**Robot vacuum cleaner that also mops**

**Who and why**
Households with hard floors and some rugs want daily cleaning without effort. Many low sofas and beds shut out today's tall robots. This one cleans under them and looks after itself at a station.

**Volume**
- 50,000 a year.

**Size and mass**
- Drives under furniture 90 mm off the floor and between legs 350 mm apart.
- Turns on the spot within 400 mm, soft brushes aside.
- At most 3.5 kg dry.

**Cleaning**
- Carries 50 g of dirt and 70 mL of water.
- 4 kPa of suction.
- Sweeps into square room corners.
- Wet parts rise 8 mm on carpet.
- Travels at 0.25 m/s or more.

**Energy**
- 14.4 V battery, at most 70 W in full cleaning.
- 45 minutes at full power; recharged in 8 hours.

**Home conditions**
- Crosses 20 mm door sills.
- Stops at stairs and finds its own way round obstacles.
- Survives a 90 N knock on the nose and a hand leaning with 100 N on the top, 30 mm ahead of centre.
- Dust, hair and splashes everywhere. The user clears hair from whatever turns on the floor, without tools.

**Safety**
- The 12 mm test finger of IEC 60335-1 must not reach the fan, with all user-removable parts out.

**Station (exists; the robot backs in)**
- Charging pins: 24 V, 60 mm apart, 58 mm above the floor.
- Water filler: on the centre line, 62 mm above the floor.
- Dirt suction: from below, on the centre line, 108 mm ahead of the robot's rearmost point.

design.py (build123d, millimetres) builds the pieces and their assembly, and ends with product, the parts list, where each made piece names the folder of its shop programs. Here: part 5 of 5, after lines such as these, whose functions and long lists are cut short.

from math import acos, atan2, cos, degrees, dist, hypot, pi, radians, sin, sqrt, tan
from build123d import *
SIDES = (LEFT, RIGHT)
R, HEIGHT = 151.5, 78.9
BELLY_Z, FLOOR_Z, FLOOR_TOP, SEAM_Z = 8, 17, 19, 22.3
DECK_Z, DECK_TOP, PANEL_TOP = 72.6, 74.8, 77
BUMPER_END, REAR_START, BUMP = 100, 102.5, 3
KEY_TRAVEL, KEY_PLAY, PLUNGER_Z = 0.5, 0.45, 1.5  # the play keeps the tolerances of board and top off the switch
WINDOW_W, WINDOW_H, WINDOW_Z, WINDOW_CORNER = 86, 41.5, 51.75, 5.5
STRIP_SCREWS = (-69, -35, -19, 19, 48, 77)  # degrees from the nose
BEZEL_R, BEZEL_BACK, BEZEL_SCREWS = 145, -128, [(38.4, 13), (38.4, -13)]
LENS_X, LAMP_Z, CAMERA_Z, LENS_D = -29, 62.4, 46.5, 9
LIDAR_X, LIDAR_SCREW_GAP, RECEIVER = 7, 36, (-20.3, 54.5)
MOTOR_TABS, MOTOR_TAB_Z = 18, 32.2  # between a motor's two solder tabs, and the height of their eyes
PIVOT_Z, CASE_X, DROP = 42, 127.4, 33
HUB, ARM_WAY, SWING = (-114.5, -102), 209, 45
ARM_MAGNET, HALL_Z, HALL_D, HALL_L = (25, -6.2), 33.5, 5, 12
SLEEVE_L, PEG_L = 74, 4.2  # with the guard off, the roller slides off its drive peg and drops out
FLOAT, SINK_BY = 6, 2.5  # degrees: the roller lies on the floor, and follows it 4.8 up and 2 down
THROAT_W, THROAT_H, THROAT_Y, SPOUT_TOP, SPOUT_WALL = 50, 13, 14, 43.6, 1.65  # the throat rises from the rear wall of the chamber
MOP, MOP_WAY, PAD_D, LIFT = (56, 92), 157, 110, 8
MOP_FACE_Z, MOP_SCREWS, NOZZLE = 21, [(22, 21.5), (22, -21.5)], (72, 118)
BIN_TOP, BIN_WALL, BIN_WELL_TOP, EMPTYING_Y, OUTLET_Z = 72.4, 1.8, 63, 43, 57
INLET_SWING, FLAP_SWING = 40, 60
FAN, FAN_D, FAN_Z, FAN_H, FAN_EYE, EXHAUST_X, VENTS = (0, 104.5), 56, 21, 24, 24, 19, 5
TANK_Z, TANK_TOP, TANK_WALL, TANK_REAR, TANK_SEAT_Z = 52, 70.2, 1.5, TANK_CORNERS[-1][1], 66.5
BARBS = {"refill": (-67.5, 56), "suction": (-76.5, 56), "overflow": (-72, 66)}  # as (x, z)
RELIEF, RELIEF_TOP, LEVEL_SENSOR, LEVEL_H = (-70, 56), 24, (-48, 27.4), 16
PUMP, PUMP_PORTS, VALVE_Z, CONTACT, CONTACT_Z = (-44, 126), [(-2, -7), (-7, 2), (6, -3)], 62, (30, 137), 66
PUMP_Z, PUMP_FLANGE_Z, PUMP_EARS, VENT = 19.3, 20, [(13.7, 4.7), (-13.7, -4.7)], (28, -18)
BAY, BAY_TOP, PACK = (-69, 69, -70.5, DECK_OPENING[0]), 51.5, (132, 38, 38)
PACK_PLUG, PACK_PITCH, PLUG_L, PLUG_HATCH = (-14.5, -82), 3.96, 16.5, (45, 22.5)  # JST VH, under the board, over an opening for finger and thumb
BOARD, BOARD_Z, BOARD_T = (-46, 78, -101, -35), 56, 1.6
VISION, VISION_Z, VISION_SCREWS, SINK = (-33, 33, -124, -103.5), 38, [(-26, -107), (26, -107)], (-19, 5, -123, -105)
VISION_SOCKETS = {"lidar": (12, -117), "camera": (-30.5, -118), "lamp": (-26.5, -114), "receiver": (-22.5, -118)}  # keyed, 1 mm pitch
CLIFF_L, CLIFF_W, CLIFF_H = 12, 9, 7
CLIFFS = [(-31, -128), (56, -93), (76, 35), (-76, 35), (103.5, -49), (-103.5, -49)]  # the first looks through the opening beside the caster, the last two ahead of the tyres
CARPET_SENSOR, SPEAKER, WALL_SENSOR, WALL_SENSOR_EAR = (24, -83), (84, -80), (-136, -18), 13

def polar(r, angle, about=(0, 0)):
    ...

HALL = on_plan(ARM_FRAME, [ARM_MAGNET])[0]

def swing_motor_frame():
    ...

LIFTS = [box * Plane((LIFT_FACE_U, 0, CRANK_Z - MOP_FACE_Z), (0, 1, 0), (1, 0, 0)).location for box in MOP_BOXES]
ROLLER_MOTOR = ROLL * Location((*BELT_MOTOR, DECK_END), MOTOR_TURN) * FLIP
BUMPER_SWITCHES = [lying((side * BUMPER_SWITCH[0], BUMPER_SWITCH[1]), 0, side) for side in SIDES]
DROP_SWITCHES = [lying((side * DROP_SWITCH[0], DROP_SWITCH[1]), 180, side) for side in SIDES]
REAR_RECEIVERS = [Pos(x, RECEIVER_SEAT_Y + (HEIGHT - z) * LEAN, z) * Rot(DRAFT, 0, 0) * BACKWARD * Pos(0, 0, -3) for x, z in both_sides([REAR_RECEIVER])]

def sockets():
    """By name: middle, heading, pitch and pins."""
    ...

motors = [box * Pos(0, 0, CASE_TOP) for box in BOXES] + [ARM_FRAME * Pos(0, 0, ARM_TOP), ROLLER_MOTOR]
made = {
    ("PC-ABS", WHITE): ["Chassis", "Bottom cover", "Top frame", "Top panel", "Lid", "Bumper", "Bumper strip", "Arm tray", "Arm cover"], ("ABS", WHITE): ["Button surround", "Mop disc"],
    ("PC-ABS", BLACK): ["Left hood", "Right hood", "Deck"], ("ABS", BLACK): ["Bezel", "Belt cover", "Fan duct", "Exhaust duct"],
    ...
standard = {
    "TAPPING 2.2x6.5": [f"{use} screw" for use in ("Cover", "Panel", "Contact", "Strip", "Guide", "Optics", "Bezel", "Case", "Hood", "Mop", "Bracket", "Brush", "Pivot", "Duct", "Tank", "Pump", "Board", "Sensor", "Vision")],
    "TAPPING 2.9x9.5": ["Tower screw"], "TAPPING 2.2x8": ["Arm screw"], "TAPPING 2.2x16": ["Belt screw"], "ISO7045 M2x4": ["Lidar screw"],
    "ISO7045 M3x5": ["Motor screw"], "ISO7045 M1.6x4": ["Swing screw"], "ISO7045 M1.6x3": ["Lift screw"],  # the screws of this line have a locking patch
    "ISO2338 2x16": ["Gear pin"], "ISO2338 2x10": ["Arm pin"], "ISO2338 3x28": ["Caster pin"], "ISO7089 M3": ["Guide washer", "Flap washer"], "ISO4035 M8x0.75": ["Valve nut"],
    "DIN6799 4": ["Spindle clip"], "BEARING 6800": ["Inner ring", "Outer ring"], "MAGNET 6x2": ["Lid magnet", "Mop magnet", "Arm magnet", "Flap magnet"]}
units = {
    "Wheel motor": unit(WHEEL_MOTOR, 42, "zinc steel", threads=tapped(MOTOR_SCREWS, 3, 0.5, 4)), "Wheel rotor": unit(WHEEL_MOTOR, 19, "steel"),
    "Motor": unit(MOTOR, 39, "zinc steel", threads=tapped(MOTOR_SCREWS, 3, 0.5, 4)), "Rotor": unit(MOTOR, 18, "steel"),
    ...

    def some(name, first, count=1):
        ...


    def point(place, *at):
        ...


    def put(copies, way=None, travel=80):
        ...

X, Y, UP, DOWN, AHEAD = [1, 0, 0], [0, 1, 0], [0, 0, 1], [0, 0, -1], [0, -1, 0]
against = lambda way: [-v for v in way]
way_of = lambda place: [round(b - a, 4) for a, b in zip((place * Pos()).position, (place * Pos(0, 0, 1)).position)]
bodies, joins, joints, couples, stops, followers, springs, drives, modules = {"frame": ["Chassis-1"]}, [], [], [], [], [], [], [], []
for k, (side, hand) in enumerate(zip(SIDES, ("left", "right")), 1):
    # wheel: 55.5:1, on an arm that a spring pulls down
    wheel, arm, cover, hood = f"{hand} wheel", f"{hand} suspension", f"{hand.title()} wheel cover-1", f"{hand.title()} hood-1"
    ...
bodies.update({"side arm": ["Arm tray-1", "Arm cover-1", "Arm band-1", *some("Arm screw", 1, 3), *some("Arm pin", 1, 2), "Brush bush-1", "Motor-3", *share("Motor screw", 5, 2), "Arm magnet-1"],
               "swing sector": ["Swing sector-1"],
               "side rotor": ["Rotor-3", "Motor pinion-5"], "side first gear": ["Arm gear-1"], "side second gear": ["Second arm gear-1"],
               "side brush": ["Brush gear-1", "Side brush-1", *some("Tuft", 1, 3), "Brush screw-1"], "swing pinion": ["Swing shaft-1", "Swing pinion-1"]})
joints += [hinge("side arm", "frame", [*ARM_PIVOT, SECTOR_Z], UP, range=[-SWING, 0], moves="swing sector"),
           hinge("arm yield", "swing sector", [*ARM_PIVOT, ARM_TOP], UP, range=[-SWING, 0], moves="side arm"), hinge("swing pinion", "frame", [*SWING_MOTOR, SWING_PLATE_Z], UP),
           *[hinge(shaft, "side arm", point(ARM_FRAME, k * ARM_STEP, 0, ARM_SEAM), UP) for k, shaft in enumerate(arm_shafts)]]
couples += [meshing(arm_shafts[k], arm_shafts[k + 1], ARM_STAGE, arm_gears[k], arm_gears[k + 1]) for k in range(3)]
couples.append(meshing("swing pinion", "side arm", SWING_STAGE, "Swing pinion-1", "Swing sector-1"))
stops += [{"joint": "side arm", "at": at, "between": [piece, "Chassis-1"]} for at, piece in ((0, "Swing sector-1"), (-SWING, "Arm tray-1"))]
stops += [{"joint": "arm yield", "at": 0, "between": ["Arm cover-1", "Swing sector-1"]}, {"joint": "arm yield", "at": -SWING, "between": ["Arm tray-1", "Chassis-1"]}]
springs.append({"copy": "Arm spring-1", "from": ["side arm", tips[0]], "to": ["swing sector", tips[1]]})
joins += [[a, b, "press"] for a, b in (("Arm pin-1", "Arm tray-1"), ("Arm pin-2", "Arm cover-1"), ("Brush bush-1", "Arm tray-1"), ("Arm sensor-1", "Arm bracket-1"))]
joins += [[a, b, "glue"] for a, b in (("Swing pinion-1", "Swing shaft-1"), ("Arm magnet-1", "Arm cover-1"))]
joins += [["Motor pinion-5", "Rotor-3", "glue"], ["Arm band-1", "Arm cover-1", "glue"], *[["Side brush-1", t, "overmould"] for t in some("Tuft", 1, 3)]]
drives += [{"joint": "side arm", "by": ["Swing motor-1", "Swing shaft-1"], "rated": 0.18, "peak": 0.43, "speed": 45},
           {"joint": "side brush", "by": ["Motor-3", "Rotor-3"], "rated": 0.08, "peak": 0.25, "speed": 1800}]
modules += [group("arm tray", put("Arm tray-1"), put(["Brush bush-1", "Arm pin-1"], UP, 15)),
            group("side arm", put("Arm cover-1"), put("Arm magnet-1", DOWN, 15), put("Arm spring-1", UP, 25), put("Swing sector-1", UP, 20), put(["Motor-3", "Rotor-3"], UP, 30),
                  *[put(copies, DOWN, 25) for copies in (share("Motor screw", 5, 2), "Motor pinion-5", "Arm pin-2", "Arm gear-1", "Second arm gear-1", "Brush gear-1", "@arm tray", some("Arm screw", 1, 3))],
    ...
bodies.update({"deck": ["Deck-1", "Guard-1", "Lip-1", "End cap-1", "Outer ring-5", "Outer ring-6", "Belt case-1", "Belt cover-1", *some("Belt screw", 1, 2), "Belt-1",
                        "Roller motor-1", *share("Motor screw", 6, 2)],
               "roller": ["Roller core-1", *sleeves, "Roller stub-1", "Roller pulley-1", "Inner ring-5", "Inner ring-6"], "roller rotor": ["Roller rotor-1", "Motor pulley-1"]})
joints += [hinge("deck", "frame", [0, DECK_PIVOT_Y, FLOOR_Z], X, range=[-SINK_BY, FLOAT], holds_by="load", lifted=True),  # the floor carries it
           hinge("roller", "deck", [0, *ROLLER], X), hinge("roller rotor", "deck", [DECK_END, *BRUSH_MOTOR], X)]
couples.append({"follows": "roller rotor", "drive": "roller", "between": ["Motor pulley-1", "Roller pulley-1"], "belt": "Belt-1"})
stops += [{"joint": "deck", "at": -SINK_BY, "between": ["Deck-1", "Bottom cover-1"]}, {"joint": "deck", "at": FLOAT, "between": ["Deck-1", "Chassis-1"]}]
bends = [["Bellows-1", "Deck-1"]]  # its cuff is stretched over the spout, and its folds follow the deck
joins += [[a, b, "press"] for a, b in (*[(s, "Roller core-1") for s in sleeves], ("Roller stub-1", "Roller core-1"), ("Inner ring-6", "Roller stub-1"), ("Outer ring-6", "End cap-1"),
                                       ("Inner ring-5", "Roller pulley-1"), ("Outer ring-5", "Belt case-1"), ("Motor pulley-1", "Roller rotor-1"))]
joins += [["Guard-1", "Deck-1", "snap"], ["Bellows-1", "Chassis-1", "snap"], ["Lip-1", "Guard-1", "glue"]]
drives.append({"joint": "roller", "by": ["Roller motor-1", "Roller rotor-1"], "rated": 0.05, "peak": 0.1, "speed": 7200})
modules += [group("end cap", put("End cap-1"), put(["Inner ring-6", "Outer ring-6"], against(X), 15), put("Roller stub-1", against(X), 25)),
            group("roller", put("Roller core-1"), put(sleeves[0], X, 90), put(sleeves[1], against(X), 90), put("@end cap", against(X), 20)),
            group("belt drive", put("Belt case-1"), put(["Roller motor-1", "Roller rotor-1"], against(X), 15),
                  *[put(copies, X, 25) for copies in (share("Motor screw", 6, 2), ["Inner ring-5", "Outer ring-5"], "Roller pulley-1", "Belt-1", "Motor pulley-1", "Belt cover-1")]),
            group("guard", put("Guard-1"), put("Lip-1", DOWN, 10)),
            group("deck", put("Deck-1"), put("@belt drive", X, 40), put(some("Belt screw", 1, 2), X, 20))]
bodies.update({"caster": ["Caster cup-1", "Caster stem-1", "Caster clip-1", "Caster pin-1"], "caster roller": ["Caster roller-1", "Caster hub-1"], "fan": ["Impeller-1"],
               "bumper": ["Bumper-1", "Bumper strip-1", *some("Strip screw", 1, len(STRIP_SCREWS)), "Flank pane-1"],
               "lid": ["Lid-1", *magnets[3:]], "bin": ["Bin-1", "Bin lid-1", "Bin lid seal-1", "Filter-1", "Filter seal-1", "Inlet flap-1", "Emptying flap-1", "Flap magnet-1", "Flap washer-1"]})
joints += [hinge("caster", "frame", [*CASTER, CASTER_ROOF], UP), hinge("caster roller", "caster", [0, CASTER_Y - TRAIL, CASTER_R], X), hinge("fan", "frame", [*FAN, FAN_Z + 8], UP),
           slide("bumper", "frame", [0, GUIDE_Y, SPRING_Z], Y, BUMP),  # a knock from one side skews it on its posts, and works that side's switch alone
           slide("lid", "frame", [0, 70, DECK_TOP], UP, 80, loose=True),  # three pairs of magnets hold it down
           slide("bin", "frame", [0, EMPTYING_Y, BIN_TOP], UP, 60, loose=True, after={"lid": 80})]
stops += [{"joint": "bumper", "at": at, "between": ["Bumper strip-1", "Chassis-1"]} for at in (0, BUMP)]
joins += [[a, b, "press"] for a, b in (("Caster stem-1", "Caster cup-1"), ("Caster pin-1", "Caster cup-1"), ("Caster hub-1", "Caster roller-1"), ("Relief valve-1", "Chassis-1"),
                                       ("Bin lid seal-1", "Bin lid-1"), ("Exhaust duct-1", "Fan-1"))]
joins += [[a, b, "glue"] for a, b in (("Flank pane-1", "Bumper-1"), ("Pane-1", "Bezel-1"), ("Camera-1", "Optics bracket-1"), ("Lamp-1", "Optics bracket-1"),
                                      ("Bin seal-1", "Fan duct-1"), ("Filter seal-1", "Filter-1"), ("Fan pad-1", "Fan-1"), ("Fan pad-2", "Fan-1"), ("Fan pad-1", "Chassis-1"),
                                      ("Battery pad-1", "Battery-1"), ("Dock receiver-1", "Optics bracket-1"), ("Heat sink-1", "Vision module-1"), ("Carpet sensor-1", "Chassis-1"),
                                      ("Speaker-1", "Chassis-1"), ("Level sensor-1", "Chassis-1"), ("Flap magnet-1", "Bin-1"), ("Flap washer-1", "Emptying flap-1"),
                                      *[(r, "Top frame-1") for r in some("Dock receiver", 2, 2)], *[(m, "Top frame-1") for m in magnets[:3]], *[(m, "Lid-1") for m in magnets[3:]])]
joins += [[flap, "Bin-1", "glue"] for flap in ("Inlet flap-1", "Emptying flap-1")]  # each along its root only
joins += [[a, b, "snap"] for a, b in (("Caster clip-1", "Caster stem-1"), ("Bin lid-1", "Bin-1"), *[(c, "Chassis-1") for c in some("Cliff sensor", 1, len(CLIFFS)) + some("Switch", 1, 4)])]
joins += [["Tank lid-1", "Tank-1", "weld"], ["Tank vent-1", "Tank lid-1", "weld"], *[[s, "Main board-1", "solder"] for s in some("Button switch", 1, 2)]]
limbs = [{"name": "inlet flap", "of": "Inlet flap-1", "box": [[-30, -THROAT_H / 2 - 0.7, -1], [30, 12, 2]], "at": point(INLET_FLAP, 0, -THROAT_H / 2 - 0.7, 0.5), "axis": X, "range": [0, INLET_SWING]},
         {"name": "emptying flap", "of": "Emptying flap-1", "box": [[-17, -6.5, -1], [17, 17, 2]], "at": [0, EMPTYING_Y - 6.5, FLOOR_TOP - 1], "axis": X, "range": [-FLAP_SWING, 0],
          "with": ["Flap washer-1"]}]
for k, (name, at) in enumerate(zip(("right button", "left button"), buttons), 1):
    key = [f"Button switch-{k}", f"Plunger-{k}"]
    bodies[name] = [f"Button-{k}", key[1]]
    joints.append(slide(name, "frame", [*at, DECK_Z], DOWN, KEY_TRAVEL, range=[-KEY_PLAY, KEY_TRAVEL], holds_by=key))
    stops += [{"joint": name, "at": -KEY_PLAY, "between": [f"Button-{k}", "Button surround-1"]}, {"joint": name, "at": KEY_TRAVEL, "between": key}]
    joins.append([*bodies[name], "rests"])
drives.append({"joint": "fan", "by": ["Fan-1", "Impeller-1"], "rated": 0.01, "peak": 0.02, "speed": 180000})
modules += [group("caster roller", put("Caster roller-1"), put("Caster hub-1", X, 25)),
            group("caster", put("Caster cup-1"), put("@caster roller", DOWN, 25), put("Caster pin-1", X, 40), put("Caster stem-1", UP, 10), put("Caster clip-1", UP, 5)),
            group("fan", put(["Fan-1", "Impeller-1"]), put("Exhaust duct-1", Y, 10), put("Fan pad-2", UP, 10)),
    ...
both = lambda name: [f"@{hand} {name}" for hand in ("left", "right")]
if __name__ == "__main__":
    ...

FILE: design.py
    order = [*modules, put("Chassis-1"),
             *[put(copies, UP) for copies in (
                 [*some("Cliff sensor", 1, len(CLIFFS)), "Carpet sensor-1", "Speaker-1", "Pump-1", "Relief valve-1", "Level sensor-1", "Fan pad-1"], some("Pump screw", 1, 2), *[[f"Switch-{k}", f"Switch lever-{k}"] for k in range(1, 5)],
                 *both("wheel module"), ["Left hood-1", "Right hood-1"], some("Hood screw", 1, 6), some("Wheel spring", 1, 2), *both("mop drive"))],
             put(some("Mop screw", 1, 4), DOWN, 20),
             *[put(copies, UP) for copies in (
                 "@side arm", "@swing drive", some("Pivot screw", 1, 2), "@fan", "@fan duct", some("Duct screw", 1, 3), "@tank", some("Tank screw", 1, 3),
                 "@board", some("Board screw", 1, 6), "Bumper strip-1", some("Bumper spring", 1, 2), some("Guide washer", 1, 2), some("Guide screw", 1, 2), "@optics", some("Optics screw", 1, 2),
                 "@vision", some("Vision screw", 1, 2), "Wall sensor-1", some("Sensor screw", 1, 2), "@bumper")],
             put(some("Strip screw", 1, len(STRIP_SCREWS)), DOWN, 20),
             put("@deck", DOWN), put("Bellows-1", UP), put("@top", UP),  # the roller motor is plugged in while the board lies open
             *[put(copies, DOWN) for copies in (some("Tower screw", 1, 8), "@battery", "Bottom cover-1", some("Cover screw", 1, 6))],
             {"put": ["@roller"], "path": [[-PEG_L - 0.3, 0, 0], [0, 0, -60]]},
             *[put(copies, DOWN) for copies in ("@caster", "@guard", "@side brush", "Brush screw-1", *both("mop disc"))],
             put("@bin", UP), put("@lid", UP, 20)]

    # Supply rails
    #   pack     14.4 V from the battery through its protection board, a 10 A plug and a 7 A fuse
    #   station  24 V through the two contacts, a 2 A fuse and a diode to the system rail; from there, behind its blocking diode, an LT3652HV charges at 1 A up to 16.8 V, and stops by itself when full, hot or cold
    #   system   off the station, 14.4 V through a diode and a MOSFET that the right button turns on and the controller holds; a long press or a low pack lets it go, and so it is shipped
    #   motors   14.4 V, 6 A, from the pack through a MOSFET that opens when either wheel drops on to its normally closed switch
    #   5 V      3 A step-down from the system rail: speaker
    #   sensors  5 V through a MOSFET that is off in standby: vision module (camera, lidar, lamp, front dock receiver, radio), rear dock receivers, cliff, carpet, wall, level and arm sensors
    #   3.3 V    0.8 A regulator: controller, inertial unit, encoders, switches
    # Drivers and inputs; each has the socket and cable of its name, and the 12 V motors get their voltage by pulses
    #   wheels                          DRV8870 bridges, 3.6 A, chopped at 0.7 A to spare the gears; the wheels' Hall encoders go to timer inputs in the same cable
    #   lifts, swing                    DRV8870 bridges, chopped at 0.15 A, so that they may run on to their stops; the Hall sensor tells whether the side arm is out
    #   roller, side brush, mops, pump  low-side MOSFETs, 5 A, each with a free-wheel diode; a shunt tells the controller of a jam, but for the pump
    #   fan                             motor rail, with speed demand and tacho
    #   switches and sensors            controller inputs; there is no brake and no stop button
    TOP = BOARD_Z + BOARD_T
    arrivals = {  # body, place and the way in
        **{f"{hand} {name}": end for k, (side, hand) in enumerate(zip(SIDES, ("left", "right"))) for name, end in {
            "wheel": (f"{hand} suspension", point(motors[k], -9, -5 * side, 34.4), DOWN), "drop": ("frame", point(DROP_SWITCHES[k], 0, 3.25, 2.9), Y),
            "bumper": ("frame", point(BUMPER_SWITCHES[k], 0, 3.25, 2.9), AHEAD), "mop": ("frame", point(motors[k + 2], 0, 0, MOTOR_TAB_Z), Y),
            "lift": ("frame", point(LIFTS[k], 0, 5, -20), DOWN), "rear cliff": ("frame", [*CLIFFS[2 + k], FLOOR_TOP + CLIFF_H], DOWN),
            "wheel cliff": ("frame", [CLIFFS[4 + k][0], CLIFFS[4 + k][1] - 3, FLOOR_TOP + CLIFF_H], DOWN), "dock": ("frame", point(REAR_RECEIVERS[1 - k]), Y)}.items()},
        "level": ("frame", [LEVEL_SENSOR[0] - 7, LEVEL_SENSOR[1], BAY_TOP + LEVEL_H - 3], X), "arm sensor": ("frame", [*HALL, HALL_Z + HALL_L], DOWN),
        "front cliff": ("frame", [CLIFFS[0][0] - 4.5, CLIFFS[0][1] + 4.5, FLOOR_TOP + 6], AHEAD), "left front cliff": ("frame", [*CLIFFS[1], FLOOR_TOP + 7], DOWN),
        "carpet": ("frame", [*CARPET_SENSOR, FLOOR_TOP + 9], DOWN), "speaker": ("frame", [*SPEAKER, FLOOR_TOP + 5], DOWN),
        "wall sensor": ("frame", [WALL_SENSOR[0] - 1, WALL_SENSOR[1], PIVOT_Z + 22], DOWN), "vision": ("frame", [24, -115, VISION_Z + BOARD_T], DOWN),
        "side brush": ("side arm", point(motors[4], 0, 0, MOTOR_TAB_Z), against(X)), "swing": ("frame", point(swing_motor_frame(), 0, 0, -24), DOWN),
        "roller": ("deck", point(ROLLER_MOTOR, 0, 0, MOTOR_TAB_Z), Y), "pump": ("frame", [PUMP[0] + 2, PUMP[1] + 5, PUMP_Z + 33], DOWN),
        "fan": ("frame", [EXHAUST_X + 5, FAN[1] + 22, FAN_Z + 22], DOWN)}
    # from the red lead's tab to the black one's; the mops' leads are soldered opposite ways round, so that they turn against each other
    tabs = {name: way_of(motor * Rot(0, 90 * sense, 0)) for name, motor, sense in (("left mop", motors[2], -1), ("right mop", motors[3], 1), ("side brush", motors[4], 1), ("roller", ROLLER_MOTOR, 1))}
    ends = {name: ({1.25: 0.8, 1.5: 0.8, 2: 1.1, 2.5: 1.3}[pitch], ([*at, TOP + 4 * pitch], UP), arrivals[name]) for name, (at, _, pitch, _) in sockets().items() if name in arrivals}
    (dock_x, dock_y), _, dock_pitch, _ = sockets()["charge"]
    for name, side in (("charge", 1), ("charge return", -1)):
        ends[name] = (1.1, ([dock_x - side * dock_pitch, dock_y, TOP + 4 * dock_pitch], UP), ("frame", [side * CONTACT[0], CONTACT[1] - 4, CONTACT_Z - 0.3], Y))
    ends.update({name: (0.6, ([x, BEZEL_BACK, z], Y), ("frame", [*VISION_SOCKETS[name], VISION_Z + BOARD_T + 4], DOWN)) for name, (x, z) in (
        ("lidar", (LIDAR_X + 1, WINDOW_Z)), ("camera", (LENS_X, CAMERA_Z)), ("lamp", (LENS_X, LAMP_Z)), ("receiver", RECEIVER))})
    ends["battery"] = (2, ([*PACK_PLUG, BOARD_Z - PLUG_L], DOWN), ("frame", [PACK_PLUG[0], BAY[2] + 3.3, 15.5], Y))
    ports = [[PUMP[0] + x, PUMP[1] + y, PUMP_Z + 37] for x, y in PUMP_PORTS]
    spigots = {name: ([x, TANK_REAR + 7, z], Y) for name, (x, z) in BARBS.items()}
    hoses = {"suction hose": (spigots["suction"], ("frame", ports[0], DOWN)), "refill hose": (spigots["refill"], ("frame", [0, R - 13.4, VALVE_Z], Y)),
             "overflow hose": (spigots["overflow"], ("frame", [*RELIEF, RELIEF_TOP + 7], DOWN)),
             "right hose": ((ports[1], UP), ("frame", [-NOZZLE[0], NOZZLE[1], 25], DOWN)), "left hose": ((ports[2], UP), ("frame", [*NOZZLE, 25], DOWN))}
    ends.update({name: (3.4, *pair) for name, pair in hoses.items()})  # silicone hoses 2.4 x 3.4, stretched over their barbs
    ways = {
        "side brush": [(-59.5, -84, 71.5), (-60, -84, 71.5)],
        "wall sensor": [(-43, -64.5, 66), (-76, -48.5, 69.5), (-106.5, -31, 71), (-137, -18, 64.5)],
        "right wheel": [(-72.5, -48, 58.5), (-78, -48, 53.5)],
        "right drop": [(-34, -39.5, 66), (-72.5, -46, 64), (-96, -59, 60.5), (-131.5, -63, 32.5), (-125.5, -60.5, 23), (-120.5, -57, 22)],
        "right rear cliff": [(-46, -37.5, 68), (-56.5, -42, 61.5), (-76.5, -39, 57.5), (-86.5, -29, 55.5), (-87.5, -15, 55), (-88, 17, 54), (-84, 31.5, 50)],
        "right mop": [(-47, -42, 66.5), (-74, -37, 65.5), (-85, -32.5, 66.5), (-87.5, -19.5, 67.5), (-92.5, 12.5, 69), (-97, 47, 67)],
        "right lift": [(-31, -44.5, 69.5), (-54, -43, 64.5), (-73.5, -37.5, 63), (-84.5, -33, 62.5), (-87, -15.5, 63), (-87, 22, 64), (-86, 31, 64), (-89, 48.5, 64)],
        "pump": [(-30.5, -40, 65.5), (-35, -45.5, 64.5), (-70.5, -48, 66.5), (-87.5, -27, 64), (-88, -5.5, 65.5), (-87, 23, 66.5), (-84, 31, 66), (-82.5, 37.5, 66), (-79.5, 74.5, 65), (-76.5, 97, 64), (-48.5, 125, 57.5), (-44.5, 128.5, 57)],
        "fan": [(46.5, -32, 70), (46.5, -22.5, 62), (48, 3, 59.5), (64.5, 36, 55.5), (66.5, 63.5, 52.5), (57, 74.5, 48.5), (51.5, 77, 48), (42, 93, 48), (29.5, 117, 48.5), (26, 124, 48)],
        "left rear cliff": [(48.5, -33, 67.5), (46, -27, 61.5), (47, 4, 61), (63.5, 24.5, 57), (69, 31.5, 46)],
        "roller": [(53.5, -27, 70.5), (50, -24, 62)],
        "speaker": [(82.5, -83, 71.5), (88.5, -79.5, 68.5), (90, -79.5, 40), (90, -79.5, 39.5)],
        "left mop": [(77, -74, 71.5), (78.5, -68, 70.5), (92.5, -14.5, 68), (90.5, 14, 66.5), (93.5, 39, 66)],
        "left lift": [(82, -48, 66.5), (90, -26, 66), (94.5, -10.5, 65), (90, 4, 64.5), (89, 53.5, 66.5)],
        "left drop": [(83, -71.5, 71), (101.5, -76, 62.5), (114, -72, 32), (120, -57.5, 22)],
        "left wheel": [(79.5, -53, 70.5), (82.5, -51, 69.5)],
        "swing": [(-38.5, -90, 69)],
        "right bumper": [(-32, -99, 70.5), (-45.5, -106, 70), (-63, -114.5, 59), (-76, -108.5, 36), (-72, -99, 27)],
        "front cliff": [(-25.5, -107, 58), (-35.5, -116.5, 39)],
        "carpet": [(-1, -102.5, 71.5), (10.5, -106.5, 61), (6.5, -87, 34)],
        "vision": [(28, -106.5, 71.5), (27, -112, 68)],
        "left front cliff": [(42.5, -99, 70), (55, -104, 69), (63, -102.5, 54), (60, -86.5, 30)],
        "left bumper": [(49.5, -102.5, 67), (51, -104, 62.5), (60.5, -103, 36.5)],
        "charge": [(33, -35.5, 71.5), (38, -32, 71), (46, 10.5, 66.5), (63.5, 35.5, 62), (67, 61, 63.5), (58, 73, 64.5), (50, 77.5, 64.5), (38.5, 99, 65), (34, 116, 65.5), (31, 128.5, 65.5)],
        "charge return": [(29, -40.5, 69), (42.5, -31, 69.5), (47.5, 2.5, 68), (62, 32.5, 69), (69, 62, 65.5), (59, 75, 66), (50, 79.5, 66), (19, 101, 67), (-11, 122, 66.5), (-15, 124.5, 65.5), (-23, 126.5, 66.5)],
        "lidar": [(10, -121.5, 51)],
        "level": [(-10, -43.5, 67.5), (-38, -46.5, 69), (-64, -42, 70), (-88, -27.5, 69), (-90.5, -6.5, 66), (-89, 20, 62.5), (-83.5, 28, 62.5)],
        "right dock": [(33, -37.5, 66), (42, -27, 66.5), (49, 3.5, 64), (62, 34.5, 65.5), (64.5, 66, 67.5), (57, 73.5, 68), (52.5, 76, 68), (37, 91.5, 68), (22, 107, 68), (4, 125, 67.5), (-9, 135.5, 64), (-13, 138.5, 63)],
        "left dock": [(59.5, -80.5, 66.5), (62, -52, 67), (64, -25.5, 69.5), (65.5, -11, 70.5), (67, 7, 68.5), (69.5, 44, 63.5), (68.5, 63, 61.5), (58, 72.5, 61), (48, 79, 60.5), (39.5, 94, 60.5), (33, 109.5, 61), (25, 128.5, 61.5), (20, 140.5, 62)],
        "right wheel cliff": [(-46, -89, 66.5), (-72, -75, 64), (-82, -70, 62), (-105.5, -61, 43.5), (-114, -57.5, 37), (-114, -56, 35)],
        "left wheel cliff": [(77.5, -89.5, 64), (107.5, -63.5, 38.5), (114, -56.5, 32), (113.5, -54.5, 31.5)],
        "arm sensor": [(-45, -96.5, 67.5), (-82.5, -96, 64), (-100.5, -91.5, 50.5)],
        "overflow hose": [(-70, 50, 51), (-70, 53.5, 40.5)],
        "camera": [(-29.5, -123, 44.5), (-29.5, -122.5, 44)],
        "lamp": [(-28.5, -124, 57.5)],
        "receiver": [(-21, -121.5, 50.5), (-21, -121, 49.5)],
        "battery": [(-14.5, -73.5, 20), (-14.5, -73, 15.5)],
        "suction hose": [(-76, 57.5, 53.5), (-76, 72, 52.5), (-74.5, 98, 54.5), (-69.5, 104, 62.5), (-58.5, 112, 69), (-47, 118.5, 61)],
        "refill hose": [(-68.5, 44.5, 58), (-67.5, 56.5, 60), (-58.5, 74, 63), (-48.5, 79, 63), (-34, 97.5, 60.5), (-18.5, 119, 58.5), (-6, 126.5, 59.5), (-2, 131, 61)],
        "right hose": [(-63.5, 122.5, 70), (-73.5, 117.5, 65)],
        "left hose": [(-30, 123.5, 68.5), (-5, 126.5, 66.5), (26.5, 124.5, 58), (57.5, 120, 47), (64, 119, 42)],
    }

    RED, RETURN, SIGNAL = "#c0281e plastic", "black rubber", "#e8e4d8 plastic"
    cores = {**{name: [RED, RETURN] for name in ends}, **{name: [RED, RETURN] + [SIGNAL] * (pins - 2) for name, (*_, pins) in sockets().items()},
             "lidar": [RED, RETURN, SIGNAL, SIGNAL], "camera": [RED, RETURN, SIGNAL, SIGNAL], "receiver": [RED, RETURN, SIGNAL],
             "battery": [RED, SIGNAL, RETURN], "charge": [RED], "charge return": [RETURN], **{name: ["#dfe6e8 plastic"] for name in hoses}}

    def leads(name):
        """A hose, or a wire from each pin of a plug; they run side by side."""
        d, (start, out), (body, end, way_in) = ends[name]
        _, heading, pitch, _ = {**sockets(), "battery": (PACK_PLUG, 0, PACK_PITCH, 3)}.get(name, (None, 0, d, None))
        places = [Vector(p) for p in (start, *ways.get(name, []), end)]
        headings = [Vector(out), *[((b - a).normalized() * (c - b).length + (c - b).normalized() * (b - a).length).normalized()
                                   for a, b, c in zip(places, places[1:], places[2:])], Vector(way_in)]
        gaps = [pitch] + [d] * (len(places) - 1)
        if out in (UP, DOWN) and name not in hoses:  # it comes through its plug
            places, headings, gaps = [Vector(*start[:2], TOP if out == UP else BOARD_Z), *places], [Vector(out), *headings], [pitch, *gaps]
        across = [Vector(polar(1, heading))]
        for a, b in zip(headings, headings[1:]):
            across.append(across[-1] - (a + b) * (across[-1].dot(b) / (1 + a.dot(b))))
        if name in tabs:  # the leads part, each to a tab of its own
            across[-1], gaps[-1] = Vector(tabs[name]), MOTOR_TABS
        held_by, middle = ["frame"] * (len(places) - 1) + [body], (len(cores[name]) - 1) / 2
        return [{"d": d, "finish": finish, "through": [[on, [round(v, 2) for v in p + side * gap * (k - middle)], [round(v, 2) for v in h]]
                                                       for on, p, h, side, gap in zip(held_by, places, headings, across, gaps)]} for k, finish in enumerate(cores[name])]


    at_work = {"side brush": 1080, "roller": 1440, "left mop": 720, "right mop": -720, "fan": 3600}
    running = lambda turns: {joint: turns * angle for joint, angle in at_work.items()}

    product = {
        "name": "Slim robot vacuum and mop", "yearly": 50000,
        "pieces": {**{name: {"folder": name.lower().replace(" ", "_"), "material": material, "finish": finish} for (material, finish), names in made.items() for name in names},
                   **{name: {"bought": size} for size, names in standard.items() for name in names}, **units},
        "bodies": bodies, "joins": joins, "joints": joints, "stops": stops, "couples": couples, "followers": followers, "springs": springs, "bends": bends, "limbs": limbs, "drives": drives,
        "tools": [{"on": "Bin-1", "at": [0, EMPTYING_Y, FLOOR_TOP + 12], "payload_kg": 0.05}, {"on": "Tank-1", "at": [-40, -12, TANK_Z + 4], "payload_kg": 0.07}],
        # the ramps of caster and guard take it over a sill of about 12
        "rolls": {"along": AHEAD, "wheels": [["left wheel", "Tyre-1"], ["right wheel", "Tyre-2"], ["caster roller", "Caster roller-1"]]},
        "cables": [lead for name in ends for lead in leads(name)], "order": order,
        "show": [{"move": {"left button": KEY_TRAVEL}, "seconds": 0.2},
                 {"move": {"left button": 0, "roll": 120, **running(1)}, "seconds": 1.5, "steady": True},
                 {"move": {"roll": 200, "side arm": -SWING, **running(2)}, "seconds": 1.5, "steady": True},
                 {"move": {"roll": 280, "left lift crank": 180, "right lift crank": 180, "deck": FLOAT / 2, **running(3)}, "seconds": 1.5, "steady": True},
                 {"move": {"bumper": BUMP}, "seconds": 0.3},
                 {"move": {"roll": 220, "bumper": 0, "caster": 180, "side arm": 0, "left lift crank": 0, "right lift crank": 0, "deck": 0, **running(4)}, "seconds": 1.5}],
        "spec": {"size": [None, None, HEIGHT], "grams": 3000, "volts": 14.4, "watts": 70,
                 "work": [{"drive": f"{hand} lift crank", "by": "motor", "out": f"{hand} mop lift", "travel": LIFT, "newtons": 3.2, "rated": 50} for hand in ("left", "right")],
                 "loads": [{"on": "Bumper-1", "newtons": 90, "way": Y, "at": [0, -R, SEAM_Z + 4]}, {"on": "Top panel-1", "newtons": 100, "way": DOWN, "at": [0, -30, PANEL_TOP]}],
                 "flows": [{"of": "air", "bar": 0.04, "open": {"inlet flap": INLET_SWING}, "in": [0, THROAT_Y, SPOUT_TOP - 3], "out": [EXHAUST_X, FAN[1] + 39, FAN_Z + 13], "bore": 3}]}}
